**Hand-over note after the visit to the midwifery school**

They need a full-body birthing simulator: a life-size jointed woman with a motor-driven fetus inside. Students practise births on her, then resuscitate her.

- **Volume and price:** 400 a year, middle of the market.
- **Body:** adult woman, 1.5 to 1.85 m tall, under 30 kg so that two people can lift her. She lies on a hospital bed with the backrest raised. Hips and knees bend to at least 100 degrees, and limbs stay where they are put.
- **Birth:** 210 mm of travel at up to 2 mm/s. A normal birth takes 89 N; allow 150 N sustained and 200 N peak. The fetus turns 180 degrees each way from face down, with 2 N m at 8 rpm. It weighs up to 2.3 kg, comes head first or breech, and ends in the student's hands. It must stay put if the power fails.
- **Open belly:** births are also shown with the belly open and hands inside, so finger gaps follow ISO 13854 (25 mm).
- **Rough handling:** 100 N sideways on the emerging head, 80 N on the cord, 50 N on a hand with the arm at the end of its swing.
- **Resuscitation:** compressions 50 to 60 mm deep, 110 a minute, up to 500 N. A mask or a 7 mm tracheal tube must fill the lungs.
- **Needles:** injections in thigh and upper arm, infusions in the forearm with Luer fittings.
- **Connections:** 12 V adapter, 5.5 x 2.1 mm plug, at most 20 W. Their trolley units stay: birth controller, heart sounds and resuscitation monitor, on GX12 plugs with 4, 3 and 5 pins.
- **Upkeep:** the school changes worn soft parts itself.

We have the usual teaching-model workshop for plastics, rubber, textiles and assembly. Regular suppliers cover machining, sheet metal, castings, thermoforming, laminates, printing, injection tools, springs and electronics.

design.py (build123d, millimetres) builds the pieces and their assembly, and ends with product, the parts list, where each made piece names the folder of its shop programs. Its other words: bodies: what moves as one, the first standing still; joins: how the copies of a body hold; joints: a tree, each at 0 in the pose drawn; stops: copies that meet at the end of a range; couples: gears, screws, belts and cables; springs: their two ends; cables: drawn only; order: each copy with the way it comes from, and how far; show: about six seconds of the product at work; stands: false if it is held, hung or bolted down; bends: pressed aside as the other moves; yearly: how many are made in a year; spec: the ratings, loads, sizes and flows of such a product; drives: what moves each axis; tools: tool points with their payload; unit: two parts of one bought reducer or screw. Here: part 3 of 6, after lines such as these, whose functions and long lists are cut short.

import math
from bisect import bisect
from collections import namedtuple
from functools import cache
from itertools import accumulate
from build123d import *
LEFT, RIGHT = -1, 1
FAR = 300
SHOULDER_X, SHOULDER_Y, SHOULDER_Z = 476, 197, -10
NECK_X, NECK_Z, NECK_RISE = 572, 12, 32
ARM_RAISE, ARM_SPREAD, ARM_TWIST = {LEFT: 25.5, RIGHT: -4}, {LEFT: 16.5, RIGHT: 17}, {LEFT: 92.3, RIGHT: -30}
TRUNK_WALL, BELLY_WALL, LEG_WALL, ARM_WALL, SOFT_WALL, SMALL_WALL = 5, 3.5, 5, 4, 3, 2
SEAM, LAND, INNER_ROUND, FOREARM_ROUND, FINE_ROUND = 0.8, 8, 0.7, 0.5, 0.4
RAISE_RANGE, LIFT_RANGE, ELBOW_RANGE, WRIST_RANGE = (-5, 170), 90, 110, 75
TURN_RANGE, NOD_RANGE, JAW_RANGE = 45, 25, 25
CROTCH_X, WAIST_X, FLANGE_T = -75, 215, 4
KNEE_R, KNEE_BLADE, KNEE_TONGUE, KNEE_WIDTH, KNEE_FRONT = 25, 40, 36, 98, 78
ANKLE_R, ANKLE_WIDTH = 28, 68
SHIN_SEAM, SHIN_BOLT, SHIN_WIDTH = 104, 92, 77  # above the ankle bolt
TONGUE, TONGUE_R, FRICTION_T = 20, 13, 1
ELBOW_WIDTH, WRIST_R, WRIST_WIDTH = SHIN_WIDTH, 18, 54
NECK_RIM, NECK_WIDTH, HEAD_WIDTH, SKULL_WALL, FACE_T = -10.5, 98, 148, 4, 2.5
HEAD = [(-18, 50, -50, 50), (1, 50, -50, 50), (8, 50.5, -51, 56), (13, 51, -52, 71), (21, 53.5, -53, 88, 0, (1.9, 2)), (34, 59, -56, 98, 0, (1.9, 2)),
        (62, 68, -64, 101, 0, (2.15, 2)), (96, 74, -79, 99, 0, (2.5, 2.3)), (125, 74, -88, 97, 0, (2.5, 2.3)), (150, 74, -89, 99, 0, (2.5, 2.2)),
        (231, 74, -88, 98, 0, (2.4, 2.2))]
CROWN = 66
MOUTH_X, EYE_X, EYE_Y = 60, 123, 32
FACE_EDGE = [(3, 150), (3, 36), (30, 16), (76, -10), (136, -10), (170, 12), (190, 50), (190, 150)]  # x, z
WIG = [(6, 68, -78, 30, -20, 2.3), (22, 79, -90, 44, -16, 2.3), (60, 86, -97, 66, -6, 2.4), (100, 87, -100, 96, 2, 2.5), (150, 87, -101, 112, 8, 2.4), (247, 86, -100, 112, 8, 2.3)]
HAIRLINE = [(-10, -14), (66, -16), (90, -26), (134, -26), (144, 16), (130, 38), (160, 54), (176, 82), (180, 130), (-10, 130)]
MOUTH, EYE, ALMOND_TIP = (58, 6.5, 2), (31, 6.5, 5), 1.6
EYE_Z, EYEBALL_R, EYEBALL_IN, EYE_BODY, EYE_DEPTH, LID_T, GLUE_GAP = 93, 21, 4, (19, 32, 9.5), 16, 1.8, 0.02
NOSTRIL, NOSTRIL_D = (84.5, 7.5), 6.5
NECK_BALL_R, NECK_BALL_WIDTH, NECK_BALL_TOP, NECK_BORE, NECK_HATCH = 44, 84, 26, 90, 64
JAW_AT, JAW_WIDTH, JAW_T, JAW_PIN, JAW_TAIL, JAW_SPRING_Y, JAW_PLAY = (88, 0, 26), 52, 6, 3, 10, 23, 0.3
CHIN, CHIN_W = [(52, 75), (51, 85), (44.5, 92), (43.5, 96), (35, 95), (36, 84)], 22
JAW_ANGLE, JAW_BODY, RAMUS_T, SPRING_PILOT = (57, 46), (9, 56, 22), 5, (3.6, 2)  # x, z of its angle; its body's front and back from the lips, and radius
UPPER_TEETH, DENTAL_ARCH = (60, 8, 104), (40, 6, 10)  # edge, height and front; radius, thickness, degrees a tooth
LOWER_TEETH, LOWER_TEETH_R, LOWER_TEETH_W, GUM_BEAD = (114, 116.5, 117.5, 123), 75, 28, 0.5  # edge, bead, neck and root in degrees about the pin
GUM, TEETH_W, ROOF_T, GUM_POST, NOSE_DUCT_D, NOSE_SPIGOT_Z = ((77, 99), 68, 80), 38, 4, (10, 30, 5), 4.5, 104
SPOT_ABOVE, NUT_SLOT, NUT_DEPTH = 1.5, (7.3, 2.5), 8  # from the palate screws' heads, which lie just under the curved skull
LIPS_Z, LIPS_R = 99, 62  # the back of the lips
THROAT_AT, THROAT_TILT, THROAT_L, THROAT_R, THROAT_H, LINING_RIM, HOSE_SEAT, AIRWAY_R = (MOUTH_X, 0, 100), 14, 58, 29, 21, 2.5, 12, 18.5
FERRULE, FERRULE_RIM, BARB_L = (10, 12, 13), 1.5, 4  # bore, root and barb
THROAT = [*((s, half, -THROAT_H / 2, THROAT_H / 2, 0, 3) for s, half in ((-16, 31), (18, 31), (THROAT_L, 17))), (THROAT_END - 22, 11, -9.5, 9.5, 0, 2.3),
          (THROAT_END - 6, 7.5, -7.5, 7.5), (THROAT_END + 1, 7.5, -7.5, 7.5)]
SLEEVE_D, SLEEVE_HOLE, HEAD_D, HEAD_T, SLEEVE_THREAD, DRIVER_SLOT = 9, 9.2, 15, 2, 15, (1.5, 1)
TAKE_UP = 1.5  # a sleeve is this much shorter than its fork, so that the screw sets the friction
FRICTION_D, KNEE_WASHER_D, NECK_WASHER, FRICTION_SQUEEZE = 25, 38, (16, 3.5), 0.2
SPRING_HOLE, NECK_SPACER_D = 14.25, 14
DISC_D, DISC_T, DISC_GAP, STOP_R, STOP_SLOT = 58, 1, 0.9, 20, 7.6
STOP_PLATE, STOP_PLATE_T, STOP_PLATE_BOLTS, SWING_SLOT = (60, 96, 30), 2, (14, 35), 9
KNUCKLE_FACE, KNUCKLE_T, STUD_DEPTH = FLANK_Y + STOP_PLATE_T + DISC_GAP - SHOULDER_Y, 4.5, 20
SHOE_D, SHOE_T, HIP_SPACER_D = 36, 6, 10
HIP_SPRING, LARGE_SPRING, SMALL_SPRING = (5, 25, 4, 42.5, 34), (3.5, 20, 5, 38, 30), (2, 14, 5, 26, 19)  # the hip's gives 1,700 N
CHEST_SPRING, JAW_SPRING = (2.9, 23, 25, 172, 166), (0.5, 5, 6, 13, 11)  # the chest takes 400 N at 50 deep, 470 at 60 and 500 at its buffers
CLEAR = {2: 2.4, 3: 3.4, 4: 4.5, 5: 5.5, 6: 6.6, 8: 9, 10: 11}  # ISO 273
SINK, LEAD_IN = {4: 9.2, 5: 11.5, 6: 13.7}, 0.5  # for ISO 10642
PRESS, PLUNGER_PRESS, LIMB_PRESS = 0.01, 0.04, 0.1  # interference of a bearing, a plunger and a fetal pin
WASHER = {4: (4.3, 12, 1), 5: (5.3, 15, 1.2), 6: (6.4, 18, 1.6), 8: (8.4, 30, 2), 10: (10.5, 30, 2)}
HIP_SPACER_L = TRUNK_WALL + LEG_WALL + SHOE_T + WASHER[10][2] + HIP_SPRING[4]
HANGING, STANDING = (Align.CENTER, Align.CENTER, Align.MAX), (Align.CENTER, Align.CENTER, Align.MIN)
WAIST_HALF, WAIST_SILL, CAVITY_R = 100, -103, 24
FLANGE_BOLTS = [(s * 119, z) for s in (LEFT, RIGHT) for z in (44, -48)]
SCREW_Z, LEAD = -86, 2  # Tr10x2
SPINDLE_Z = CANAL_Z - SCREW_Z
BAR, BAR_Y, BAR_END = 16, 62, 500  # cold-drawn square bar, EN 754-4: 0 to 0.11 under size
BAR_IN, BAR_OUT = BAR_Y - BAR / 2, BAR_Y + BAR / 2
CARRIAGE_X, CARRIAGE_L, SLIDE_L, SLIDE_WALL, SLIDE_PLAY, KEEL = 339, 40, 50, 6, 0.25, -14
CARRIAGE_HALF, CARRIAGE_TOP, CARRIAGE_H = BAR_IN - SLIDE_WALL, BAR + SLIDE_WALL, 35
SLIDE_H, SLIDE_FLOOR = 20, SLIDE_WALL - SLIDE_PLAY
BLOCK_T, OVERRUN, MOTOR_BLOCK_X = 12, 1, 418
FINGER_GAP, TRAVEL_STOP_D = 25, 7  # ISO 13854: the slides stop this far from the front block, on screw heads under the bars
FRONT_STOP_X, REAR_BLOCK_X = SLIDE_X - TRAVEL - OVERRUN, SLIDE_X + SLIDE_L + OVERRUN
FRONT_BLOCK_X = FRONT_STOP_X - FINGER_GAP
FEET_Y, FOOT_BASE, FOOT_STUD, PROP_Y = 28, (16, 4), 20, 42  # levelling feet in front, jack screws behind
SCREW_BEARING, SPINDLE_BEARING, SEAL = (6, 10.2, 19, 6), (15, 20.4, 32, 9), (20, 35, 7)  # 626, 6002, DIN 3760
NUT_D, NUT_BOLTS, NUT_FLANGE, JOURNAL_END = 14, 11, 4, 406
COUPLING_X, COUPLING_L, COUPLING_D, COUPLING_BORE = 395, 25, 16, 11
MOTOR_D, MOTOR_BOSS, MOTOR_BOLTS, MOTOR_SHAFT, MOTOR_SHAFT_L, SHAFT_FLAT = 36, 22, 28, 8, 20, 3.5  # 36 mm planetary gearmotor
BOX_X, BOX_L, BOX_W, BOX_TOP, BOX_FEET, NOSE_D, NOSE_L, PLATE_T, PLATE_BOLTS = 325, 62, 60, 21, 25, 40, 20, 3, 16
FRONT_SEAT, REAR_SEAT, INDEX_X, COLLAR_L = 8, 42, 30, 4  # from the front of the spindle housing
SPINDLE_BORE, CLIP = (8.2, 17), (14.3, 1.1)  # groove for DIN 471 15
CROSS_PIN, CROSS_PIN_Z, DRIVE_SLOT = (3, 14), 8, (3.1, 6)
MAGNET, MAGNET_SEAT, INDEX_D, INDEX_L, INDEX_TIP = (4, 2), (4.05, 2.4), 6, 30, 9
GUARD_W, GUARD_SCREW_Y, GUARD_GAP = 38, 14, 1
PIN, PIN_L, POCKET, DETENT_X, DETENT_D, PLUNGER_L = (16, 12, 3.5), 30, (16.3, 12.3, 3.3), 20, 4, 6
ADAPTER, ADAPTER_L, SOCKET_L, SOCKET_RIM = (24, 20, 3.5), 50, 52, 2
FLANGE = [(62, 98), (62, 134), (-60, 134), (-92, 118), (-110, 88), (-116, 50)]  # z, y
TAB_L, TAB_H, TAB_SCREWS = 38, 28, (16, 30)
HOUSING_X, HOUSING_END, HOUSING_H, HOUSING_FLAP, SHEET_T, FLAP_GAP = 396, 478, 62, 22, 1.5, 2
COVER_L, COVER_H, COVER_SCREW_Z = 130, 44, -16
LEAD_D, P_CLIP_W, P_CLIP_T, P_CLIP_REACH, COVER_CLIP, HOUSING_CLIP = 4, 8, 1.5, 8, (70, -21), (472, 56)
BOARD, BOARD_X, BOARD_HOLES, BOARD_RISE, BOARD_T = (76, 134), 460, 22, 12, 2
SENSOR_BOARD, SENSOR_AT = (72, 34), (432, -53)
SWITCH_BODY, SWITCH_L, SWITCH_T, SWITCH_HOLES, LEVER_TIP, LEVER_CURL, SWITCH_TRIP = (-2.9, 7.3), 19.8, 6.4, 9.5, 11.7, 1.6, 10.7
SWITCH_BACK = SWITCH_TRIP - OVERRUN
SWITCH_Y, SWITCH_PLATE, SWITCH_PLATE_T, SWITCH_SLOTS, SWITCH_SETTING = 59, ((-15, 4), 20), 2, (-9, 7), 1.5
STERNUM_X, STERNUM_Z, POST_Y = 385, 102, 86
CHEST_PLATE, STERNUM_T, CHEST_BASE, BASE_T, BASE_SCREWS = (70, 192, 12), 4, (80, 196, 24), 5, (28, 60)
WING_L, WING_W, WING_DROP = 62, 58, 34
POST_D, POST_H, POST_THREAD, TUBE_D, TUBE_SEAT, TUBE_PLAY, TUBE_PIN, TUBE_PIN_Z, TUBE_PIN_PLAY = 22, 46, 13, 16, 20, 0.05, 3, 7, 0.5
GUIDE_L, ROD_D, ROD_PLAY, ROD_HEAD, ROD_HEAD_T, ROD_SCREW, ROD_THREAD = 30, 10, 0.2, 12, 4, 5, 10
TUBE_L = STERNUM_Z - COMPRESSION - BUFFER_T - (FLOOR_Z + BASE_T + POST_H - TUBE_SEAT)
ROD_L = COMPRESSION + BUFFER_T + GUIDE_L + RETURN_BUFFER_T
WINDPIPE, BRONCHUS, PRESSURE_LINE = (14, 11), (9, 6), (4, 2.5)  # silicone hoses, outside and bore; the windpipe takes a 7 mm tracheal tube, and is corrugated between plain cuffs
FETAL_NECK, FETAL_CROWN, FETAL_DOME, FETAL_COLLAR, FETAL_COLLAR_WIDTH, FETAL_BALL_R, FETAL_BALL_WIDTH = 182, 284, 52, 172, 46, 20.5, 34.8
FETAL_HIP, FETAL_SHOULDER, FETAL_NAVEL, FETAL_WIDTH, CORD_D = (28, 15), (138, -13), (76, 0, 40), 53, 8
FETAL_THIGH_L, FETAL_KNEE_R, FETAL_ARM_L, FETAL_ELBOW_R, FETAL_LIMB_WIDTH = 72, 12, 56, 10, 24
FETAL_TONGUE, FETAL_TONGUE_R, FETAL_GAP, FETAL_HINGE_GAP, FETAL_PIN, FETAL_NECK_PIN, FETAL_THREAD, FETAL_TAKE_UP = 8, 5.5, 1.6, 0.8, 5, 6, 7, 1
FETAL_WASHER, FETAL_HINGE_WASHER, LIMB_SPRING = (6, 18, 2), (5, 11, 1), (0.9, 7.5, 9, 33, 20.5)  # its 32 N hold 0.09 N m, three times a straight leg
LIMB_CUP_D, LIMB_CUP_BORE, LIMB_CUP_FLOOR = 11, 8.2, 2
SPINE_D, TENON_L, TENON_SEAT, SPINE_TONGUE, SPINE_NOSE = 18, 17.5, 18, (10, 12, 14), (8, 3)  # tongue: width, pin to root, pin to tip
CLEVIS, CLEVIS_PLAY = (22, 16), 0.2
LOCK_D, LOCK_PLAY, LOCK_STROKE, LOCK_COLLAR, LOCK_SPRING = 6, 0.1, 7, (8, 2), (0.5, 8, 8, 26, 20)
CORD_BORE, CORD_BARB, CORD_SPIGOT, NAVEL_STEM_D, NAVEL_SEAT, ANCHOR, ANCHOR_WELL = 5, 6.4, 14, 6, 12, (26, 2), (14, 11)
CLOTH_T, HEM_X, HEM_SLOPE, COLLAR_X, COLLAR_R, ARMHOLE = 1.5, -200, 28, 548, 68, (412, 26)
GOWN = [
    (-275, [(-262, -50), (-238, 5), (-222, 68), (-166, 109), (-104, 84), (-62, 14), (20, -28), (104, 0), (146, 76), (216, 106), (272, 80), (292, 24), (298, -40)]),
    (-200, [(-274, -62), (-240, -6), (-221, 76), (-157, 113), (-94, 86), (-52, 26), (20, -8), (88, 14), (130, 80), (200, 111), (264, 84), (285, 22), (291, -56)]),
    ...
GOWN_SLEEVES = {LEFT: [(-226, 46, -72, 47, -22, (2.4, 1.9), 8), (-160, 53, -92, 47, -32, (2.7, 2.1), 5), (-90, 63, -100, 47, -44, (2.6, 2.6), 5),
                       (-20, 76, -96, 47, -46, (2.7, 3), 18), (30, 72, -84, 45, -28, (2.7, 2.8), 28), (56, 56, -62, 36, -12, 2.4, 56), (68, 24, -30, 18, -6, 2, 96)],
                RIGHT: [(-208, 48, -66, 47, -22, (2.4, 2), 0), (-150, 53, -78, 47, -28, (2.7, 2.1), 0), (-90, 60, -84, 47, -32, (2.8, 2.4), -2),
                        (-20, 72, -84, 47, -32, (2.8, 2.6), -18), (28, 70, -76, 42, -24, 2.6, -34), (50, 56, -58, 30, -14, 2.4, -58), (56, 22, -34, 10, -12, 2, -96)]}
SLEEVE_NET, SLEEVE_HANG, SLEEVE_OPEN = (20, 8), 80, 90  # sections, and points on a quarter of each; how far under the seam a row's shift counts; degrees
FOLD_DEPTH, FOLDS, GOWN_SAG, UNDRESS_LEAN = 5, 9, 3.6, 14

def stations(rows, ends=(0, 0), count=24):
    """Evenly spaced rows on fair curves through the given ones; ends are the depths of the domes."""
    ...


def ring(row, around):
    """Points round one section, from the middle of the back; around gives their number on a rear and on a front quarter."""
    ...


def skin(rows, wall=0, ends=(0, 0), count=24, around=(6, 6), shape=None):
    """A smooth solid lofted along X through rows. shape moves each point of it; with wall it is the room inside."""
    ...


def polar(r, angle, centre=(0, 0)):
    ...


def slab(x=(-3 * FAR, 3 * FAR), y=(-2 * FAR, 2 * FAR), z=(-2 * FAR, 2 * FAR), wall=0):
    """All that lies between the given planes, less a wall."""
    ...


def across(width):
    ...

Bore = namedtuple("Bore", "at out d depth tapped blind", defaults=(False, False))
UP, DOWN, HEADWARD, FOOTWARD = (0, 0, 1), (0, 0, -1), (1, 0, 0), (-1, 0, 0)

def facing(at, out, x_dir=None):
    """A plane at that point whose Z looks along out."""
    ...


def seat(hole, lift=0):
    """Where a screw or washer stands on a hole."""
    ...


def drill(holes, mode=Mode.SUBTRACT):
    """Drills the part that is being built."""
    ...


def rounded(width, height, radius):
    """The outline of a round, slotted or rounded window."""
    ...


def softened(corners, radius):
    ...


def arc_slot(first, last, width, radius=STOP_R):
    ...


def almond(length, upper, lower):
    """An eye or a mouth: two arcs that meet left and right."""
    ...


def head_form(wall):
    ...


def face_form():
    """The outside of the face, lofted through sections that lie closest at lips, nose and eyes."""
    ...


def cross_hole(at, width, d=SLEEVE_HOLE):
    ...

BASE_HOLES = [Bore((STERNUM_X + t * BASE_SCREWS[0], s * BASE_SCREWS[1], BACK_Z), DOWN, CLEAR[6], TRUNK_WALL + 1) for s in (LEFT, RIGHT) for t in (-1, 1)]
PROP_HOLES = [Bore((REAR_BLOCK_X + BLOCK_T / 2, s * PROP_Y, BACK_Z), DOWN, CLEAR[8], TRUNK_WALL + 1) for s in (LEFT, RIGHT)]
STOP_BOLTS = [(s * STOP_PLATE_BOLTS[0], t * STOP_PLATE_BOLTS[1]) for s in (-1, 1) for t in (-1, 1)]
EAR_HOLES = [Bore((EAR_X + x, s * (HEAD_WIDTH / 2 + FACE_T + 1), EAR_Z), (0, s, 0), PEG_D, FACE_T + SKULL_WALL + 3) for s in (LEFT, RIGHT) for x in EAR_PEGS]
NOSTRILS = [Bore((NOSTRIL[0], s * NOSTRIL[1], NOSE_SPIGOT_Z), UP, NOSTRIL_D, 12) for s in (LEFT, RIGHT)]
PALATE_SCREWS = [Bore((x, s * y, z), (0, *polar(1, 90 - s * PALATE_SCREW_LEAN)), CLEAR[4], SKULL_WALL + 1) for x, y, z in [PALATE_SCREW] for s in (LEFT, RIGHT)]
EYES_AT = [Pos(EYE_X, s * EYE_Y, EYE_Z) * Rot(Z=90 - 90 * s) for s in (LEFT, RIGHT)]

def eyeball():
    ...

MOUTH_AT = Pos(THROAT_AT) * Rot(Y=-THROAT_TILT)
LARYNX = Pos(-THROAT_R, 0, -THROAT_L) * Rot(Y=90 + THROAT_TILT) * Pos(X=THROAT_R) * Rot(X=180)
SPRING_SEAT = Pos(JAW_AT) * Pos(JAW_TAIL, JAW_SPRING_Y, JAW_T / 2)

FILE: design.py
GUM_POST_AT = MOUTH_AT * facing((THROAT_H / 2, 0, -16), FOOTWARD, UP).location


def throat_line(p):
    turn = max(p.X - THROAT_L, 0) / THROAT_R
    return Vector((THROAT_R + p.Z) * math.cos(turn) - THROAT_R, p.Y, -min(p.X, THROAT_L) - (THROAT_R + p.Z) * math.sin(turn))

@cache
def throat(wall):
    return skin(THROAT, wall, count=28, shape=throat_line)


def behind_lips(depth=0):
    return Solid.make_cylinder(LIPS_R, FAR, Plane((0, 0, LIPS_Z - depth - LIPS_R), DOWN, HEADWARD))


def round_mouth(margin, depth):
    """What lies round the mouth, from that depth behind the lips forward."""
    with BuildPart() as zone:
        with BuildSketch(Plane.XY.offset(LIPS_Z)):
            with Locations((MOUTH_X + 0.5, 0)):
                SlotOverall(2 * (THROAT[0][1] + margin), THROAT_H + 2 * margin, rotation=90)
        extrude(amount=LIPS_R / 2, both=True)
        add(behind_lips(depth), mode=Mode.SUBTRACT)
    return zone.part


@cache
def lining_form():
    """The outside of the mouth's lining, with the bead that buttons into the lips."""
    with BuildPart() as form:
        add(MOUTH_AT * throat(0))
        add(round_mouth(LINING_RIM, SMALL_WALL))
        add(round_mouth(3 * LINING_RIM, 0), mode=Mode.SUBTRACT)
    return form.part


def face_core():
    """What the face lies on: skull, eyes, and the lining in its collar."""
    with BuildPart() as collar:
        add(round_mouth(LINING_RIM + SMALL_WALL, 2 * SMALL_WALL))
        add(lining_form(), mode=Mode.SUBTRACT)
    with BuildPart() as core:
        add(head_form(0))
        add(collar.part, mode=Mode.SUBTRACT)
        add([at * eyeball() for at in EYES_AT])
    return core.part


def face_openings():
    with BuildPart() as openings:
        with BuildSketch(Plane.XY.offset(EYE_Z - EYE_DEPTH + 1)):
            with Locations((MOUTH_X, 0)):
                add(almond(*MOUTH))
            with Locations([(EYE_X, s * EYE_Y) for s in (LEFT, RIGHT)]):
                add(almond(*EYE))
            with Locations([hole.at[:2] for hole in NOSTRILS]):
                Circle(NOSTRIL_D / 2)
        extrude(amount=3 * EYE_DEPTH)
        drill(EAR_HOLES, Mode.ADD)
    return openings.part


def face_zone():
    return Solid.extrude(Plane.XZ.offset(-FAR / 2) * softened(FACE_EDGE, 20), (0, -FAR, 0))


def make_face_skin():
    """Soft silicone (Shore A 15), held only by the ears and the two nose spigots, so chin and cheeks follow the jaw. It is unbuttoned for washing and renewal."""
    with BuildPart() as face:
        add(face_form())
        add([slab() - face_zone(), face_openings()], mode=Mode.SUBTRACT)
        add(face_core(), mode=Mode.SUBTRACT)
    return face.part


def dental_arch(width, margin=0, gaps=0):
    """The outline of a row of teeth, with its front at the origin and toward Y; without gaps, of its gum."""
    radius, thickness, pitch = DENTAL_ARCH
    reach = math.degrees((width - thickness) / (2 * radius - thickness))
    with BuildSketch() as outline:
        with Locations((0, -radius)):
            add(arc_slot(90 - reach, 90 + reach, thickness + 2 * margin, radius - thickness / 2))
            if gaps:
                with PolarLocations(radius, gaps, 90 - pitch * (gaps - 1) / 2, pitch * gaps):
                    Circle(0.5, mode=Mode.SUBTRACT)
    return outline.face()


def lower_row(first, last, margin=0, gaps=0):
    """The lower teeth or their gum, between two angles about the jaw's pin."""
    outline = Pos(JAW_AT) * Rot(Y=90 - first) * Pos(Z=LOWER_TEETH_R) * Plane.YZ.location * dental_arch(LOWER_TEETH_W, margin, gaps)
    return Solid.revolve(outline, last - first, Axis(JAW_AT, (0, -1, 0)))


def make_mouth_lining():
    """One closed soft passage from the lips to the windpipe. It is stretched over both gums and buttoned into the lips, and comes out with the face for renewal."""
    here = MOUTH_AT.inverse()
    with BuildPart() as lining:
        add(here * lining_form())
        with Locations(LARYNX * Pos(Z=HOSE_SEAT)):
            Cylinder(WINDPIPE[0] / 2 + SMALL_WALL, HOSE_SEAT + SMALL_WALL, align=HANGING)
            Cylinder(WINDPIPE[0] / 2, HOSE_SEAT, align=HANGING, mode=Mode.SUBTRACT)
        add(throat(SMALL_WALL), mode=Mode.SUBTRACT)
        with BuildSketch(Plane(here * GUM_POST_AT)):
            add(rounded(*GUM_POST))
            offset(amount=-FRICTION_SQUEEZE)
        extrude(amount=THROAT_H / 4, both=True, mode=Mode.SUBTRACT)
        add(here * lower_row(LOWER_TEETH[0], LOWER_TEETH[-1] + 3, -FRICTION_SQUEEZE), mode=Mode.SUBTRACT)
    return lining.part


def make_windpipe_ferrule():
    """Lies inside the windpipe's cuff. Behind its barb, a clamp squeezes lining and cuff onto it."""
    bore, root, barb = (d / 2 for d in FERRULE)
    return turned((bore, 0), (WINDPIPE[0] / 2, 0), (WINDPIPE[0] / 2, FERRULE_RIM), (root, FERRULE_RIM), (root, HOSE_SEAT - BARB_L), (barb, HOSE_SEAT - BARB_L),
                  (root, HOSE_SEAT), (bore, HOSE_SEAT))


def make_palate():
    """Upper teeth, the roof of the mouth and the two cheeks in which the jaw turns. It is screwed into the skull, and leads the nostrils into the mouth."""
    (x, _, z), (start, end), outer, floor = JAW_AT, GUM[0], JAW_WIDTH / 2 + ROOF_T, GUM[2]
    tail, low = (JAW_TAIL - 4, JAW_TAIL + 4), z - JAW_T / 2 - ROOF_T
    edge, height, front = UPPER_TEETH
    with BuildPart() as palate:
        add(slab(GUM[0], across(GUM[1]), (floor, FAR)))
        add(head_form(SKULL_WALL), mode=Mode.INTERSECT)
        with BuildSketch(Plane.XZ.offset(JAW_WIDTH / 2 + JAW_PLAY), Plane.XZ.offset(-outer)):
            add(softened([(start + 2, floor + 2), (x - JAW_T, low), (x + tail[1] + 2, low), (end - 2, floor + 2)], 2))
        extrude(amount=ROOF_T - JAW_PLAY)
        add(MOUTH_AT * slab((THROAT_H / 2, THROAT_H / 2 + JAW_T), across(2 * outer - 1), (-THROAT_L, -16)))
        with BuildSketch(Plane(GUM_POST_AT)):  # the lining's roof lies between this collar and the teeth
            add(rounded(*GUM_POST))
            offset(amount=1)
        extrude(amount=-JAW_T - 1)
        with BuildSketch(Plane(GUM_POST_AT)):
            add(rounded(*GUM_POST))
        extrude(amount=height)
        add(slab((edge + height - ROOF_T, edge + height - 0.7), across(TEETH_W / 2), (floor + 9, LIPS_Z - 1)))
        with BuildPart():
            with BuildSketch(Plane.YZ.offset(edge)):
                with Locations((0, front)):
                    add(dental_arch(TEETH_W, gaps=5))
                with Locations((0, front - ROOF_T)):
                    add(dental_arch(TEETH_W - 2))
            extrude(amount=height)
            with BuildSketch():
                with Locations((MOUTH_X, 0)):
                    add(almond(*MOUTH))
            extrude(amount=FAR, dir=UP, mode=Mode.INTERSECT)
        with Locations(JAW_AT):  # the jaw's two stops and its spring's seat
            add([slab(tail, (JAW_SPRING_Y - 3, outer), (bottom, bottom + ROOF_T)) for bottom in (low - z, JAW_T / 2 + JAW_SPRING[4])])
            add(Rot(Y=-JAW_RANGE) * slab((tail[0], JAW_TAIL + 2), (-outer, 3 - JAW_SPRING_Y), (JAW_T / 2, JAW_T / 2 + ROOF_T)))
        with Locations(SPRING_SEAT * Pos(Z=JAW_SPRING[4])):
            Cylinder(SPRING_PILOT[0] / 2, SPRING_PILOT[1], align=HANGING)
        drill([hole._replace(d=NOSTRIL_D + 2 * FRICTION_SQUEEZE) for hole in NOSTRILS], Mode.ADD)
        for hole, s in zip(NOSTRILS, (LEFT, RIGHT)):
            mouth = (GUM_POST_AT * Pos(0, 0, height)).position + Vector(0, s * NOSTRIL[1])
            drill([hole._replace(d=NOSE_DUCT_D, depth=17), Bore(mouth, Plane(GUM_POST_AT).z_dir, NOSE_DUCT_D + 0.5, 21)])
        drill([cross_hole(JAW_AT, 2 * outer, JAW_PIN + 2 * GLUE_GAP), *(hole._replace(depth=2 * NUT_DEPTH) for hole in PALATE_SCREWS)])
        with BuildSketch(*(seat(hole, -NUT_DEPTH) for hole in PALATE_SCREWS)):  # the nuts slide in from above
            RegularPolygon(NUT_SLOT[0] / 2, 6, major_radius=False)
            Rectangle(end - start, NUT_SLOT[0], align=(Align.MIN, Align.CENTER))
        extrude(amount=-NUT_SLOT[1], mode=Mode.SUBTRACT)
    return palate.part


def make_jaw():
    """Swings in the skull's opening, loose behind the skin of the chin. A thumb on the chin or a blade parts the teeth 34 with about 10 N: the oval lining turns round, and the lips stretch a tenth. A spring behind the pin shuts it."""
    (x, _, z), (front, back, radius) = JAW_AT, JAW_BODY
    edge, bead, neck, root = LOWER_TEETH
    with BuildPart() as jaw:
        with BuildSketch(Plane(MOUTH_AT * Plane.YZ.offset(-THROAT_H / 2).location)):
            for inset, start, mode in ((0, front, Mode.ADD), (RAMUS_T, front + 2 * JAW_T, Mode.SUBTRACT)):
                with Locations((0, -start)):
                    RectangleRounded(JAW_WIDTH - 2 * inset, FAR, radius - inset, align=(Align.CENTER, Align.MAX), mode=mode)
            Rectangle(FAR, 2 * back, mode=Mode.INTERSECT)
        extrude(amount=-JAW_T)
        with BuildSketch(Plane.XZ.offset(JAW_WIDTH / 2 - RAMUS_T), Plane.XZ.offset(-JAW_WIDTH / 2)):
            SlotArc(Edge.make_line(JAW_ANGLE, (x, z)), JAW_T + JAW_PIN)
            with Locations((x, z)):
                Rectangle(JAW_TAIL + 4, JAW_T, align=(Align.MIN, Align.CENTER))
        extrude(amount=RAMUS_T)
        with BuildSketch(Plane.XZ):
            add(softened(CHIN, 2))
        extrude(amount=CHIN_W / 2, both=True)
        add([lower_row(edge, bead, gaps=3), lower_row(bead, neck, GUM_BEAD), lower_row(neck, root)])
        with Locations(SPRING_SEAT):
            Cylinder(SPRING_PILOT[0] / 2, SPRING_PILOT[1], align=STANDING)
        drill([cross_hole(JAW_AT, JAW_WIDTH, JAW_PIN + JAW_PLAY)])
    return jaw.part


def strands(p):
    """The hair lies in locks that run down from the crown."""
    lock = abs(math.sin(14 * math.atan2(p.Y, p.Z) + p.X / 60)) * min((WIG[-1][0] - p.X) / 30, 1)
    return Vector(p.X, p.Y * (1 + lock / 45), p.Z * (1 + lock / 45))


def over_face(p):
    """The wig's cap lies on the skull behind, and on the edge of the face in front."""
    return p + (p - Vector(min(p.X, HEAD[-1][0] - CROWN), 0)).normalized() * FACE_T * min(max(p.Z / 30 + 1.5, 0), 1)


def make_wig():
    with BuildPart() as wig:
        add(skin(WIG, 0, (0, CROWN + 14), 30, (30, 30), strands))
        add(skin(HEAD, 0, (0, CROWN), 40, (10, 12), over_face), mode=Mode.SUBTRACT)
        with BuildSketch(Plane.XZ):
            add(softened(HAIRLINE, 8))
        extrude(amount=FAR / 2, both=True, mode=Mode.SUBTRACT)
    return wig.part


def drape(rows, inset, folds):
    """All that lies under a length of cloth; with an inset, under its inner face and on down."""
    sections = []
    for x, points in rows:
        line = Edge.make_spline([Vector(x, y, z) for y, z in points], parameters=list(range(len(points))))
        ways, spots = 5 * folds, []
        for k in range(ways + 1):
            fold = FOLD_DEPTH * math.sin(math.pi * folds * k / ways + x * (0.5 - k / ways) / 60) ** 2
            spots.append(line @ (k / ways) + Vector(HEADWARD).cross(line % (k / ways)) * (fold - inset))
        feet = [Vector(x, p.Y, -FAR) for p in (spots[-1], spots[0])] if inset else []
        sections.append(Wire([Edge.make_spline(spots, parameters=list(range(ways + 1))), *Wire.make_polygon([spots[-1], *feet, spots[0]], close=False).edges()]))
    return Solid.make_loft(sections)


@cache
def gown_body(inset):
    return drape(GOWN, inset, FOLDS) & slab(x=(GOWN[0][0] + 5 - 2 * inset, COLLAR_X + 20 * abs(inset)))


def sleeve_frame(side):
    """X runs up the arm, and Z the way that the gown is lifted off."""
    along = Plane(Rot(Y=ARM_RAISE[side]) * Rot(Z=-side * ARM_SPREAD[side])).x_dir
    up = along.cross(Plane(Rot(X=-UNDRESS_LEAN)).z_dir).cross(along)
    return Plane((SHOULDER_X, side * SHOULDER_Y, SHOULDER_Z + GOWN_SAG), along, up).location


def sleeve_folds(p):
    """Folds run slantwise down from the top of the arm."""
    turn = abs(math.atan2(p.Y, p.Z))
    return p + Vector(0, p.Y, p.Z).normalized() * FOLD_DEPTH * (math.sin(turn) * math.sin(2 * turn + p.X / 26)) ** 2 * min(max(-p.X / 60, 0), 1)


def sleeve_panel(side, back):
    """A sleeve's back runs from the seam on top of the arm, round its outside, to the armpit; its front runs from there up to the seam."""
    (count, quarter), seam, sections = SLEEVE_NET, GOWN_SLEEVES[side][0][3], []
    for *row, shift in stations(GOWN_SLEEVES[side], count=count):
        points = [sleeve_folds(p + (0, shift * (seam - p.Z) / SLEEVE_HANG)) for p in ring((*row, 0), (quarter, quarter))]
        spans = range(3 * quarter - 1) if back else range(3 * quarter - 2, 4 * quarter + 1)
        outer = [points[(2 * quarter - side * k) % len(points)] for k in spans]
        inner = [p + (Vector(min(p.X, 0), 0) - p).normalized() * CLOTH_T for p in outer]
        faces = [Edge.make_spline(line, parameters=list(spans)) for line in (outer, inner[::-1])]
        sections.append([faces[0], Edge.make_line(outer[-1], inner[-1]), faces[1], Edge.make_line(inner[0], outer[0])])
    hems = [Face.make_surface_from_curves(edges[0], edges[2].reversed(reconstruct=True)) for edges in (sections[0], sections[-1])]
    return Solid(Shell([*Shell.make_loft([Wire(edges) for edges in sections]).faces(), *hems])).moved(sleeve_frame(side))


def make_gown():
    with BuildPart() as gown:
        add(gown_body(0))
        add(slab(x=(ARMHOLE[0], 2 * FAR), z=(-FAR, ARMHOLE[1])), mode=Mode.SUBTRACT)
        add([sleeve_panel(s, back=False) for s in (LEFT, RIGHT)])
        add(gown_body(CLOTH_T), mode=Mode.SUBTRACT)
        split(bisect_by=facing((HEM_X, 0, 0), (1, 0, math.tan(math.radians(HEM_SLOPE)))))
        with Locations((NECK_X, 0, 0)):
            Cylinder(COLLAR_R, FAR, align=STANDING, mode=Mode.SUBTRACT)
    return gown.part


def gown_sleeve(side):
    """Sewn to the gown along the top of the arm, and closed under the arm with press studs, so that it comes off over the infusion lines."""
    with BuildPart() as sleeve:
        add(sleeve_panel(side, back=True))
        add(gown_body(-SEAM), mode=Mode.SUBTRACT)
    return sleeve.part


def make_left_sleeve():
    return gown_sleeve(LEFT)


def make_right_sleeve():
    return gown_sleeve(RIGHT)


# ======== Pivots

def pivot_sleeve(width):
    """The headed pin on which a hinge turns; its length keeps the bolt from crushing the shells."""
    with BuildPart() as sleeve:
        Cylinder(SLEEVE_D / 2, width - TAKE_UP, align=HANGING)
        Cylinder(HEAD_D / 2, HEAD_T, align=STANDING)
        chamfer([sleeve.edges().sort_by(Axis.Z)[k] for k in (0, -1)], 0.5)
        drill([Bore((0, 0, TAKE_UP - width), DOWN, 6, SLEEVE_THREAD, True, True)])
        with Locations((0, 0, HEAD_T)):
            Box(HEAD_D, *DRIVER_SLOT, align=HANGING, mode=Mode.SUBTRACT)
    return sleeve.part


def make_knee_sleeve():
    return pivot_sleeve(KNEE_WIDTH)


def make_shin_sleeve():
    return pivot_sleeve(SHIN_WIDTH)


def make_ankle_sleeve():
    return pivot_sleeve(ANKLE_WIDTH)


def make_wrist_sleeve():
    return pivot_sleeve(WRIST_WIDTH)


def make_hip_spacer():
    """The wing nut is tightened on it: it sets the spring's length, and keeps the thread out of the vinyl."""
    return annulus(WASHER[8][0], HIP_SPACER_D, HIP_SPACER_L)


def make_twist_spacer():
    """Stands inside the spring of the upper arm's twist. The nut is tightened until it meets this sleeve, which keeps the joint from gaping."""
    return annulus(WASHER[6][0], SLEEVE_D, SMALL_SPRING[4])


def make_neck_spacer():
    """Takes the squeeze of the cross bolt through the hollow neck ball."""
    return annulus(SLEEVE_HOLE, NECK_SPACER_D, NECK_BALL_WIDTH)


FETAL_AXLE_L = FETAL_WIDTH + 2 * (FETAL_GAP + LIMB_CUP_FLOOR + LIMB_SPRING[4])


def fetal_pin(length, d=FETAL_PIN):
    with BuildPart() as pin:
        Cylinder(d / 2, length)
        chamfer(pin.edges().filter_by(GeomType.CIRCLE), 0.3)
        drill([Bore((0, 0, s * length / 2), (0, 0, s), 3, FETAL_THREAD, True, True) for s in (-1, 1)])
    return pin.part


def make_fetal_axle():
    return fetal_pin(FETAL_AXLE_L)


def make_fetal_limb_pin():
    return fetal_pin(FETAL_LIMB_WIDTH - FETAL_TAKE_UP)


def make_fetal_neck_pin():
    return fetal_pin(FETAL_COLLAR_WIDTH - FETAL_TAKE_UP, FETAL_NECK_PIN)


def make_limb_cup():
    """Glued through the root of a fetal limb; it hides the spring and the screw's head."""
    with BuildPart() as cup:
        Cylinder(LIMB_CUP_D / 2, FETAL_LIMB_WIDTH, align=STANDING)
        chamfer(cup.edges().filter_by(GeomType.CIRCLE), LEAD_IN)
        Hole(FETAL_PIN / 2 + 0.05)
        drill([Bore((0, 0, FETAL_LIMB_WIDTH), UP, LIMB_CUP_BORE, FETAL_LIMB_WIDTH - LIMB_CUP_FLOOR)])
    return cup.part


KNUCKLE_HOLES = [cross_hole((0, 0, 0), TONGUE), Bore((STOP_R, 0, KNUCKLE_FACE), DOWN, 5, KNUCKLE_T, True)]


def make_knuckle():
    """Swivels on the chest and carries the shoulder's hinge."""
    with BuildPart() as knuckle:
        add(slab(across(2 * TONGUE_R), across(TONGUE), (KNUCKLE_FACE, TONGUE_R)))
        fillet(knuckle.edges().filter_by(Axis.Y).group_by(Axis.Z)[-1], TONGUE_R - 1)
        with Locations((0, 0, KNUCKLE_FACE)):
            Cylinder(DISC_D / 2, KNUCKLE_T, align=STANDING)
        drill([*KNUCKLE_HOLES, Bore((0, 0, KNUCKLE_FACE), DOWN, 8, STUD_DEPTH, True, True)])
    return knuckle.part


def make_stop_plate():
    """The ends of its slot stop the arm's swing. 50 N on the hand bear on them with 65 MPa, and on the vinyl round the four bolts with 8."""
    with BuildPart() as plate:
        with BuildSketch():
            add(rounded(*STOP_PLATE))
            add(arc_slot(*RAISE_RANGE, SWING_SLOT), mode=Mode.SUBTRACT)
            Circle(WASHER[8][0] / 2, mode=Mode.SUBTRACT)
            with Locations(STOP_BOLTS):
                Circle(CLEAR[5] / 2, mode=Mode.SUBTRACT)
        extrude(amount=STOP_PLATE_T)
    return plate.part


# ======== Birth drive

BLOCK_SCREWS = [FRONT_BLOCK_X - BLOCK_T / 2, REAR_BLOCK_X + BLOCK_T / 2, MOTOR_BLOCK_X + BLOCK_T / 2]
BAR_SCREWS = [*(WAIST_X - x for x in TAB_SCREWS), HOUSING_END - 10]
SWITCHES = [Pos(FRONT_STOP_X - SWITCH_BACK, SWITCH_Y, BAR), Pos(REAR_BLOCK_X + SWITCH_BACK, -SWITCH_Y, BAR) * Rot(Z=180)]
SETTING_SLOTS = [(SWITCH_SLOTS[0], BAR_Y - SWITCH_Y + s * SWITCH_SLOTS[1] / 2) for s in (-1, 1)]
SETTING_SCREWS = [at * Pos(spot) for at in SWITCHES for spot in SETTING_SLOTS]
SWITCH_THREADS = [Bore((0, s * SWITCH_HOLES / 2, SWITCH_PLATE_T), UP, 2, SWITCH_PLATE_T, True) for s in (-1, 1)]
TRAVEL_STOP_HOLE = Bore((FRONT_STOP_X - TRAVEL_STOP_D / 2, 0, 0), DOWN, 4, 10, True, True)
BAR_HOLES = [*(Bore((x, BAR / 2, BAR / 2), (0, 1, 0), CLEAR[5], BAR) for x in BLOCK_SCREWS),
             *(Bore((x, BAR / 2, BAR / 2), (0, 1, 0), 5, BAR, True) for x in BAR_SCREWS),
             *(Bore((BOARD_X + s * BOARD_HOLES, 0, BAR), UP, 3, 7, True, True) for s in (-1, 1)),
             *(Bore((at.position.X, abs(at.position.Y) - BAR_Y, BAR), UP, 3, 7, True, True) for at in SETTING_SCREWS), TRAVEL_STOP_HOLE]


def make_guide_bar():
    with BuildPart() as bar:
        add(slab((FRONT_BLOCK_X - BLOCK_T, BAR_END), across(BAR), (0, BAR)))
        drill(BAR_HOLES)
    return bar.part


def make_switch_plate():
    """With a 1 mm feeler between slide and hard stop, it is slid up in its slots until the switch clicks, and screwed down."""
    span, width = SWITCH_PLATE
    with BuildPart() as plate:
        add(slab(span, across(width), (0, SWITCH_PLATE_T)))
        fillet(plate.edges().filter_by(Axis.Z), 2)
        with BuildSketch():
            with Locations(SETTING_SLOTS):
                SlotCenterToCenter(2 * SWITCH_SETTING, CLEAR[3])
        extrude(amount=SWITCH_PLATE_T, mode=Mode.SUBTRACT)
        drill(SWITCH_THREADS)
    return plate.part


BLOCK_HOLES = [Bore((BLOCK_T / 2, s * BAR_IN, BAR / 2), (0, s, 0), 5, 11, True, True) for s in (LEFT, RIGHT)]
FEET_HOLES = [Bore((BLOCK_T / 2, s * FEET_Y, KEEL), DOWN, 5, 16, True, True) for s in (LEFT, RIGHT)]
GUARD_THREADS = [Bore((BLOCK_T / 2, s * GUARD_SCREW_Y, BAR), UP, 3, 6, True, True) for s in (LEFT, RIGHT)]
MOTOR_HOLES = [Bore((0, *polar(MOTOR_BOLTS / 2, a)), FOOTWARD, CLEAR[3], BLOCK_T) for a in range(45, 360, 90)]


def cross_block(holes):
    """A cross member with a ledge for each bar."""
    with BuildPart() as block:
        add(slab((0, BLOCK_T), across(2 * BAR_OUT), (KEEL, 0)))
        add(slab((0, BLOCK_T), across(2 * BAR_IN), (0, BAR)))
        drill([*BLOCK_HOLES, *holes])
    return block.part


def make_bearing_block():
    *_, outside, width = SCREW_BEARING
    with BuildPart() as block:
        add(cross_block([Bore((0, 0, 0), FOOTWARD, NUT_D, BLOCK_T), Bore((0, 0, 0), FOOTWARD, outside - PRESS, width), *FEET_HOLES, *GUARD_THREADS]))
        chamfer(block.faces().sort_by(Axis.X)[0].inner_wires().edges(), LEAD_IN)
    return block.part


def make_motor_block():
    return cross_block([Bore((0, 0, 0), FOOTWARD, MOTOR_BOSS, BLOCK_T), *MOTOR_HOLES])


GUARD_HOLES = [Bore((x, s * GUARD_SCREW_Y, SHEET_T), UP, CLEAR[3], SHEET_T) for x in BLOCK_SCREWS[:2] for s in (LEFT, RIGHT)]


def make_screw_guard():
    """Roofs the lead screw from block to block, through a channel in the carriage: cord, limbs and lubricant stay off the thread."""
    with BuildPart() as guard:
        add(slab((FRONT_BLOCK_X - BLOCK_T, REAR_BLOCK_X + BLOCK_T), across(GUARD_W), (0, SHEET_T)))
        fillet(guard.edges().filter_by(Axis.Z), 3)
        drill(GUARD_HOLES)
    return guard.part


NUT_HOLES = [Bore((0, s * NUT_BOLTS, 0), FOOTWARD, 3, 8, True, True) for s in (LEFT, RIGHT)]
SLIDE_HOLES = [Bore((x, s * CARRIAGE_HALF, BAR / 2), (0, s, 0), 4, 8, True, True) for s in (LEFT, RIGHT) for x in (10, CARRIAGE_L - 10)]
BOX_MIDDLE = (NOSE_L + BOX_L) / 2
FOOT_X = BOX_X - CARRIAGE_X + BOX_MIDDLE
FOOT_SEATS = [Bore((FOOT_X, s * BOX_FEET, CARRIAGE_TOP - CARRIAGE_H), DOWN, 10, 15) for s in (LEFT, RIGHT)]
CARRIAGE_HOLES = [Bore((0, 0, 0), FOOTWARD, NUT_D, CARRIAGE_L), *NUT_HOLES, *(h._replace(d=CLEAR[5], depth=CARRIAGE_H) for h in FOOT_SEATS)]


def make_carriage():
    with BuildPart() as carriage:
        add(slab((0, CARRIAGE_L), across(2 * CARRIAGE_HALF), (CARRIAGE_TOP - CARRIAGE_H, CARRIAGE_TOP)))
        add(slab(y=across(GUARD_W + 2 * GUARD_GAP), z=(BAR - GUARD_GAP, FAR)), mode=Mode.SUBTRACT)
        drill([*CARRIAGE_HOLES, *FOOT_SEATS, *SLIDE_HOLES])
    return carriage.part


def make_slide():
    """Z points from the carriage to the bar, which runs in the groove."""
    with BuildPart() as slide:
        add(slab((CARRIAGE_L - SLIDE_L, CARRIAGE_L), across(BAR + 2 * SLIDE_WALL), (0, SLIDE_H)))
        add(slab(y=across(BAR + SLIDE_PLAY), z=(SLIDE_FLOOR, FAR)), mode=Mode.SUBTRACT)
        with Locations([(h.at[0], 0, SLIDE_FLOOR) for h in SLIDE_HOLES[:2]]):
            CounterSinkHole(CLEAR[4] / 2, SINK[4] / 2, counter_sink_angle=90)
    return slide.part


PLATE_HOLES = [Bore((BOX_L, s * PLATE_BOLTS, t * PLATE_BOLTS), HEADWARD, 3, 7, True, True) for s in (-1, 1) for t in (-1, 1)]
COVER_HOLES = [Bore((x, s * BOX_W / 2, COVER_SCREW_Z), (0, s, 0), 3, 6, True, True) for s in (LEFT, RIGHT) for x in (NOSE_L + 8, BOX_L - 8)]
INDEX_HOLE = Bore((INDEX_X, BOX_W / 2, 0), (0, RIGHT, 0), INDEX_D, 16, True)
BOX_SIDE_HOLES = [*COVER_HOLES, INDEX_HOLE, *(Bore((BOX_MIDDLE, s * BOX_FEET, CARRIAGE_TOP - SPINDLE_Z), DOWN, 5, 12, True, True) for s in (LEFT, RIGHT))]
BOX_POCKETS = [Bore((0, 0, 0), FOOTWARD, SPINDLE_BEARING[2] - 3, BOX_L), Bore((BOX_L, 0, -46), HEADWARD, MOTOR_D, BOX_L - NOSE_L),
               Bore((BOX_L, 0, 0), HEADWARD, MOTOR_D, BOX_L - REAR_SEAT - SPINDLE_BEARING[3])]
BOX_SEATS = [Bore((0, 0, 0), FOOTWARD, SEAL[1], SEAL[2]), Bore((0, 0, 0), FOOTWARD, SPINDLE_BEARING[2] - PRESS, FRONT_SEAT + SPINDLE_BEARING[3]),
             Bore((BOX_L, 0, 0), HEADWARD, SPINDLE_BEARING[2] - PRESS, BOX_L - REAR_SEAT)]

def make_spindle_housing():
    """Its nose reaches between the fetal feet, and sets the bearings 34 apart: 100 N on the head loads them to under half their static rating."""
    with BuildPart() as box:
        add(slab((NOSE_L, BOX_L), across(BOX_W), (CARRIAGE_TOP - SPINDLE_Z, BOX_TOP)))
        with BuildSketch(Plane.YZ):
            Circle(NOSE_D / 2)
        extrude(amount=NOSE_L)
        drill([*BOX_POCKETS, *BOX_SEATS, *PLATE_HOLES, *BOX_SIDE_HOLES])
    return box.part


def make_motor_plate():
    with BuildPart() as plate:
        with BuildSketch():
            RectangleRounded(2 * BOX_TOP - 1, 2 * BOX_TOP - 1, 3)
            Circle(MOTOR_BOSS / 2 + 0.1, mode=Mode.SUBTRACT)
            with Locations([hole.at[1:] for hole in MOTOR_HOLES + PLATE_HOLES]):
                Circle(CLEAR[3] / 2, mode=Mode.SUBTRACT)
        extrude(amount=PLATE_T)
    return plate.part


def plunger_hole(shoulder):
    return Bore((0, PIN[1] / 2, shoulder + DETENT_X), (0, 1, 0), DETENT_D, PLUNGER_L)


def drive_pin(shoulder):
    with BuildPart() as pin:
        with BuildSketch(Plane.XY.offset(shoulder)):
            RectangleRounded(*PIN)
        extrude(amount=PIN_L)
        chamfer(pin.edges().group_by(Axis.Z)[-1], 1)
    return pin.part


SPINDLE_END, CLIP_X = BOX_L - 1, REAR_SEAT + SPINDLE_BEARING[3]
MAGNET_HOLE = Bore((0, -SPINDLE_BEARING[0] / 2 - PRESS, -INDEX_X), (0, -1, 0), *MAGNET_SEAT)


def make_spindle():
    """Z points to the fetus, from the front of the housing. The motor's shaft floats in its bore, and turns it by a cross pin in the slot."""
    shaft, (slot, depth) = (SPINDLE_BEARING[0] + PRESS) / 2, DRIVE_SLOT
    with BuildPart() as spindle:
        with BuildSketch(Plane.XZ):
            Polygon((0, -SPINDLE_END), (shaft - LEAD_IN, -SPINDLE_END), (shaft, LEAD_IN - SPINDLE_END), (shaft, -FRONT_SEAT), (SEAL[0] / 2, -FRONT_SEAT),
                    (SEAL[0] / 2, COLLAR_L), (0, COLLAR_L), align=None)
            with Locations((CLIP[0] / 2, -CLIP_X)):
                Rectangle(1, CLIP[1], align=(Align.MIN, Align.MAX), mode=Mode.SUBTRACT)
        revolve()
        add(drive_pin(COLLAR_L))
        add(slab(y=across(slot), z=(-FAR, depth - SPINDLE_END)), mode=Mode.SUBTRACT)
        drill([Bore((0, 0, -SPINDLE_END), DOWN, *SPINDLE_BORE), plunger_hole(COLLAR_L), MAGNET_HOLE])
    return spindle.part


DETENT_HOLE = Bore((0, ADAPTER[1] / 2, DETENT_X), (0, 1, 0), DETENT_D - 1, ADAPTER[1])


def make_adapter():
    with BuildPart() as adapter:
        extrude(rounded(*ADAPTER), ADAPTER_L)
        extrude(rounded(*POCKET), PIN_L + 1, mode=Mode.SUBTRACT)
        add(drive_pin(ADAPTER_L))
        drill([DETENT_HOLE, plunger_hole(ADAPTER_L)])
    return adapter.part


LOCK_WAY = Bore((0, 0, SOCKET_L - TENON_SEAT), UP, CLEAR[LOCK_D], SOCKET_L - TENON_SEAT - PIN_L)
SOCKET_FLANGE = tuple(v + 2 * SOCKET_RIM for v in ADAPTER[:2]) + (ADAPTER[2] + SOCKET_RIM,)


def make_fetal_socket():
    with BuildPart() as socket:
        extrude(rounded(*ADAPTER), SOCKET_L)
        extrude(rounded(*SOCKET_FLANGE), SOCKET_RIM)
        extrude(rounded(*POCKET), PIN_L + 1, mode=Mode.SUBTRACT)
        with BuildSketch(Plane.XY.offset(SOCKET_L)):
            RectangleRounded(*POCKET)
        extrude(amount=-TENON_SEAT, mode=Mode.SUBTRACT)
        drill([DETENT_HOLE, LOCK_WAY])
    return socket.part


# The fetal core: Z counts from the rump, and the neck's pin lies along X.
RUMP_SHOULDER, SKULL_SHOULDER = SOCKET_L - SOCKET_RIM, FETAL_CROWN + SOCKET_RIM - SOCKET_L
SPINE_TIP = FETAL_NECK + SPINE_TONGUE[2]
CLEVIS_TIP, CLEVIS_FLOOR, LOCK_SEAT = FETAL_NECK - CLEVIS[1] / 2, SPINE_TIP + 1, SKULL_SHOULDER + TENON_SEAT
LOCK_SPRING_Z, LOCK_NOSE = LOCK_SEAT - LOCK_COLLAR[1] - LOCK_SPRING[4], FETAL_CROWN + SOCKET_RIM - PIN_L + LOCK_STROKE - 0.5
LOCK_HOLE = Bore((0, 0, SPINE_TIP), UP, LOCK_D, SPINE_TIP - CLEVIS_FLOOR + LOCK_STROKE)
NAVEL_HOLE = Bore((0, SPINE_D / 2, FETAL_NAVEL[0]), (0, 1, 0), NAVEL_STEM_D, NAVEL_SEAT)
CLEVIS_BORES = [Bore((0, 0, SKULL_SHOULDER + TENON_L), UP, d, SKULL_SHOULDER + TENON_L - floor) for d, floor in ((LOCK_COLLAR[0] + 1, LOCK_SPRING_Z), (LOCK_D, SPINE_TIP))]


def neck_pin_hole(width):
    return Bore((-width / 2, 0, FETAL_NECK), FOOTWARD, FETAL_NECK_PIN + 0.1, width + 1)


def tenon(shoulder, way):
    """Has the drive pin's section, and so clocks the neck's hinge to the socket that it is bonded into."""
    with BuildPart() as end:
        with BuildSketch(Plane.XY.offset(shoulder)):
            RectangleRounded(*PIN)
        extrude(amount=way * TENON_L)
        chamfer(end.edges().group_by(Axis((0, 0, 0), (0, 0, way)))[-1], LEAD_IN)
    return end.part


def make_spine():
    """Carries push, turn and traction from the rump to the neck: 100 N across the head bend its tenon to 55 MPa."""
    (width, root, _), (nose, bevel) = SPINE_TONGUE, SPINE_NOSE
    with BuildPart() as spine:
        add(turned((0, RUMP_SHOULDER), (SPINE_D / 2, RUMP_SHOULDER), (SPINE_D / 2, SPINE_TIP - bevel), (nose / 2, SPINE_TIP), (0, SPINE_TIP)))
        add(tenon(RUMP_SHOULDER, -1))
        add([slab(span, z=(FETAL_NECK - root, FAR)) for span in ((-FAR, -width / 2), (width / 2, FAR))], mode=Mode.SUBTRACT)
        drill([LOCK_HOLE, NAVEL_HOLE, neck_pin_hole(width)])
    return spine.part


def make_neck_clevis():
    """Reaches from the skull's socket down over the spine's tongue, and guides the lock pin."""
    with BuildPart() as clevis:
        add(slab(*map(across, CLEVIS), (CLEVIS_TIP, SKULL_SHOULDER)))
        add(tenon(SKULL_SHOULDER, 1))
        add(slab(across(SPINE_TONGUE[0] + CLEVIS_PLAY), z=(0, CLEVIS_FLOOR)), mode=Mode.SUBTRACT)
        drill([*CLEVIS_BORES, neck_pin_hole(CLEVIS[0])])
    return clevis.part


def make_lock_pin():
    """For a breech birth the drive's pin enters the skull and pushes this into the spine, so that the neck stays straight until the fetus is drawn off."""
    r, (collar, thick) = (LOCK_D - LOCK_PLAY) / 2, LOCK_COLLAR
    return turned((0, CLEVIS_FLOOR), (r - 1, CLEVIS_FLOOR), (r, CLEVIS_FLOOR + 1), (r, LOCK_SEAT - thick), (collar / 2, LOCK_SEAT - thick), (collar / 2, LOCK_SEAT),
                  (r, LOCK_SEAT), (r, LOCK_NOSE - 1), (r - 1, LOCK_NOSE), (0, LOCK_NOSE))


def cord_spigot(foot_d, foot_l):
    """A barb for the cord's bore, on a round foot."""
    top, r = foot_l + CORD_SPIGOT, CORD_BORE / 2
    return turned((0, 0), (foot_d / 2, 0), (foot_d / 2, foot_l), (r, foot_l), (r, top - BARB_L), (CORD_BARB / 2, top - BARB_L), (r - LEAD_IN, top), (0, top))


def make_cord_anchor():
    """The cord is clamped on it behind the barb, and its flange draws the placenta from behind: 80 N press the rubber with 0.2 MPa."""
    return cord_spigot(*ANCHOR)


def make_navel_stem():
    """Stands in the spine. The cord is pushed over it, and the navel squeezes the cord onto the barb."""
    return cord_spigot(NAVEL_STEM_D - 0.2, FETAL_NAVEL[2] - CORD_SPIGOT - SPINE_D / 2 + NAVEL_SEAT)


COUPLING_HOLES = [Bore((0, COUPLING_D / 2, z), (0, 1, 0), 4, 6, True) for z in (5, COUPLING_L - 6)]


def make_coupling():
    with BuildPart() as coupling:
        Cylinder(COUPLING_D / 2, COUPLING_L, align=STANDING)
        chamfer(coupling.edges().filter_by(GeomType.CIRCLE), LEAD_IN)
        Hole(SCREW_BEARING[0] / 2)
        drill([Bore((0, 0, COUPLING_L), UP, MOTOR_SHAFT, COUPLING_BORE), *COUPLING_HOLES])
    return coupling.part


def elbow(plane, thickness, length, width):
    """A bend of one thickness radius and the leg after it: it leaves along the plane's X, with its outside on Y = 0, and turns toward -Y."""
    with BuildPart() as leg:
        with BuildSketch(plane):
            with Locations((0, -2 * thickness)):
                Circle(2 * thickness)
                Circle(thickness, mode=Mode.SUBTRACT)
                Rectangle(FAR, FAR, align=Align.MIN, mode=Mode.INTERSECT)
            with Locations((thickness, -length)):
                Rectangle(thickness, length - 2 * thickness, align=Align.MIN)
        extrude(amount=width / 2, both=True)
    return leg.part


TAB_ROOT = BAR_OUT + 2 * FLANGE_T


def flange_outline(tip):
    """The waist flange as a flat U (x across, y up), with two lugs that reach in as far as tip."""
    half = [(50, WAIST_SILL - 13), *((y, z) for z, y in FLANGE[::-1]), (WAIST_HALF, SCREW_Z + TAB_H), (tip, SCREW_Z + TAB_H), (tip, SCREW_Z),
            (TAB_ROOT + 10, SCREW_Z), (TAB_ROOT + 10, WAIST_SILL + 8), (TAB_ROOT, WAIST_SILL)]
    with BuildSketch() as outline:
        Polygon(*half, *((-y, z) for y, z in half[::-1]), align=None)
        fillet([v for v in outline.vertices() if abs(abs(v.X) - tip) > 0.01 or v.Y < SCREW_Z - 1], 3)
    return outline.face()


def make_flange():
    """Lies between pelvis and chest; Z points to the head."""
    with BuildPart() as flange:
        extrude(flange_outline(TAB_ROOT), FLANGE_T, dir=UP)
        with Locations(FLANGE_BOLTS):
            Hole(CLEAR[6] / 2)
        for s in (LEFT, RIGHT):
            add(elbow(Plane((s * TAB_ROOT, SCREW_Z + TAB_H / 2, FLANGE_T), (-s, 0, 0), (0, s, 0)), FLANGE_T, TAB_L + FLANGE_T, TAB_H))
            drill([Bore((s * TAB_ROOT, SCREW_Z + BAR / 2, -x), (s, 0, 0), CLEAR[5], 2 * FLANGE_T) for x in TAB_SCREWS])
    return flange.part


def hood(length, inside, height, thickness, flap, flap_at, holes):
    """A sheet cover, top at Z = 0: two sides and, at X = flap_at, an end flap."""
    half, way = inside / 2 - thickness, 1 if flap_at else -1
    with BuildPart() as sheet:
        add(slab((0, length), (-half, half), (-thickness, 0)))
        add(elbow(Plane((flap_at, 0, 0), (way, 0, 0), (0, -way, 0)), thickness, flap, 2 * half - 2 * FLAP_GAP))
        for s in (LEFT, RIGHT):
            add(elbow(Plane((length / 2, s * half, 0), (0, s, 0), (s, 0, 0)), thickness, height, length))
        drill(holes)
    return sheet.part


SENSOR_POSTS = [(SENSOR_AT[0] + s * BOARD_HOLES, SENSOR_AT[1]) for s in (-1, 1)]
HOUSING = (HOUSING_END - HOUSING_X, 2 * BAR_OUT, HOUSING_H, SHEET_T, HOUSING_FLAP, 0,
           [*(Bore((x - HOUSING_X, s * (BAR_OUT + SHEET_T), BAR / 2 - HOUSING_H), (0, s, 0), 6, SHEET_T) for s in (LEFT, RIGHT) for x in (BLOCK_SCREWS[2], BAR_SCREWS[2])),
            *(Bore((x - HOUSING_X, y, 0), UP, CLEAR[3], SHEET_T) for x, y in (*SENSOR_POSTS, HOUSING_CLIP))])
COVER_TOP = Vector(NOSE_L, 0, BOX_TOP + 2 * SHEET_T)
COVER_CLIP_HOLE = Bore((COVER_CLIP[0], BOX_W / 2 + SHEET_T, COVER_CLIP[1]), (0, RIGHT, 0), CLEAR[3], SHEET_T)
CARRIAGE_COVER = (COVER_L, BOX_W, COVER_H, SHEET_T, COVER_H - 14, COVER_L,
                  [Bore(Vector(h.at) + Vector(h.out) * SHEET_T - COVER_TOP, h.out, CLEAR[h.d], SHEET_T) for h in (*COVER_HOLES, INDEX_HOLE)] + [COVER_CLIP_HOLE])


def make_drive_housing():
    return hood(*HOUSING)


def make_carriage_cover():
    return hood(*CARRIAGE_COVER)


BOARD_POSTS = [(s * BOARD_HOLES, t * BAR_Y) for s in (-1, 1) for t in (LEFT, RIGHT)]


def circuit_board(size, holes):
    with BuildPart() as board:
        with BuildSketch():
            Rectangle(*size)
            with Locations(holes):
                Circle(1.6, mode=Mode.SUBTRACT)
        extrude(amount=BOARD_T)
    return board.part


def make_drive_board():
    return circuit_board(BOARD, BOARD_POSTS)


def make_sensor_board():
    return circuit_board(SENSOR_BOARD, [(s * BOARD_HOLES, 0) for s in (-1, 1)])


# ======== Chest parts

def post_holes(d, top):
    """Countersinks the plate that is being built, over both posts."""
    with Locations([(0, s * POST_Y, top) for s in (LEFT, RIGHT)]):
        CounterSinkHole(CLEAR[d] / 2, SINK[d] / 2, counter_sink_angle=90)


BASE_THREADS = [Bore((hole.at[0] - STERNUM_X, hole.at[1], BASE_T), UP, 6, BASE_T, True) for hole in BASE_HOLES + PROP_HOLES]


def make_chest_base():
    with BuildPart() as base:
        extrude(rounded(*CHEST_BASE), BASE_T)
        post_holes(6, BASE_T)
        drill(BASE_THREADS)
    return base.part


WING_Y = (CHEST_PLATE[1] - WING_W) / 2
WING_BEND = Pos(CHEST_PLATE[0] / 2, 0, -STERNUM_T)
WING = WING_BEND * Rot(Y=WING_DROP) * Pos(Z=STERNUM_T)


def make_chest_plate():
    """Its two wings follow the slope of the chest, and back the lungs."""
    length, width, corner = CHEST_PLATE
    with BuildPart() as plate:
        with BuildSketch(Plane.YZ.offset(length / 2)):
            with GridLocations(2 * WING_Y, 0, 2, 1):
                Rectangle(WING_W, STERNUM_T, align=(Align.CENTER, Align.MIN))
        revolve(axis=Axis.Y.located(WING_BEND), revolution_arc=WING_DROP)
        with BuildSketch(Plane(WING)) as wings:
            with GridLocations(0, 2 * WING_Y, 1, 2):
                Rectangle(WING_L, WING_W, align=(Align.MIN, Align.CENTER))
            fillet(wings.vertices().group_by(Axis.X)[-1], corner)
        with BuildSketch() as bridge:
            Rectangle(length, width)
            fillet(bridge.vertices().group_by(Axis.X)[0], corner)
        extrude(amount=STERNUM_T)
        post_holes(ROD_SCREW, STERNUM_T)
    return plate.part


POST_PIN_HOLE = Bore((-POST_D / 2, 0, POST_H - TUBE_SEAT + TUBE_PIN_Z), FOOTWARD, TUBE_PIN, POST_D)
TUBE_PIN_HOLE = Bore((-TUBE_D / 2, 0, TUBE_PIN_Z), FOOTWARD, TUBE_PIN + TUBE_PIN_PLAY, TUBE_D + 1)


def make_spring_post():
    with BuildPart() as post:
        Cylinder(POST_D / 2, POST_H, align=STANDING)
        drill([Bore((0, 0, POST_H), UP, TUBE_D + TUBE_PLAY, TUBE_SEAT), Bore((0, 0, 0), DOWN, 6, POST_THREAD, True, True), POST_PIN_HOLE])
    return post.part


def make_guide_tube():
    """It slips into its post with retaining compound, and is turned by hand until the pin finds its wide hole."""
    with BuildPart() as tube:
        Cylinder(TUBE_D / 2, TUBE_L, align=STANDING)
        chamfer(tube.edges().filter_by(GeomType.CIRCLE), LEAD_IN)
        Hole(ROD_D / 2)
        drill([Bore((0, 0, 0), DOWN, ROD_HEAD + 0.5, TUBE_L - GUIDE_L), TUBE_PIN_HOLE])
    return tube.part


def make_guide_rod():
    """Hangs from the chest plate; its head stops the spring's return on a rubber ring."""
    with BuildPart() as rod:
        Cylinder((ROD_D - ROD_PLAY) / 2, ROD_L, align=HANGING)
        with Locations((0, 0, -ROD_L)):
            Cylinder(ROD_HEAD / 2, ROD_HEAD_T, align=HANGING)
        chamfer([rod.edges().sort_by(Axis.Z)[k] for k in (0, -1)], LEAD_IN)
        drill([Bore((0, 0, 0), UP, ROD_SCREW, ROD_THREAD, True, True)])
    return rod.part
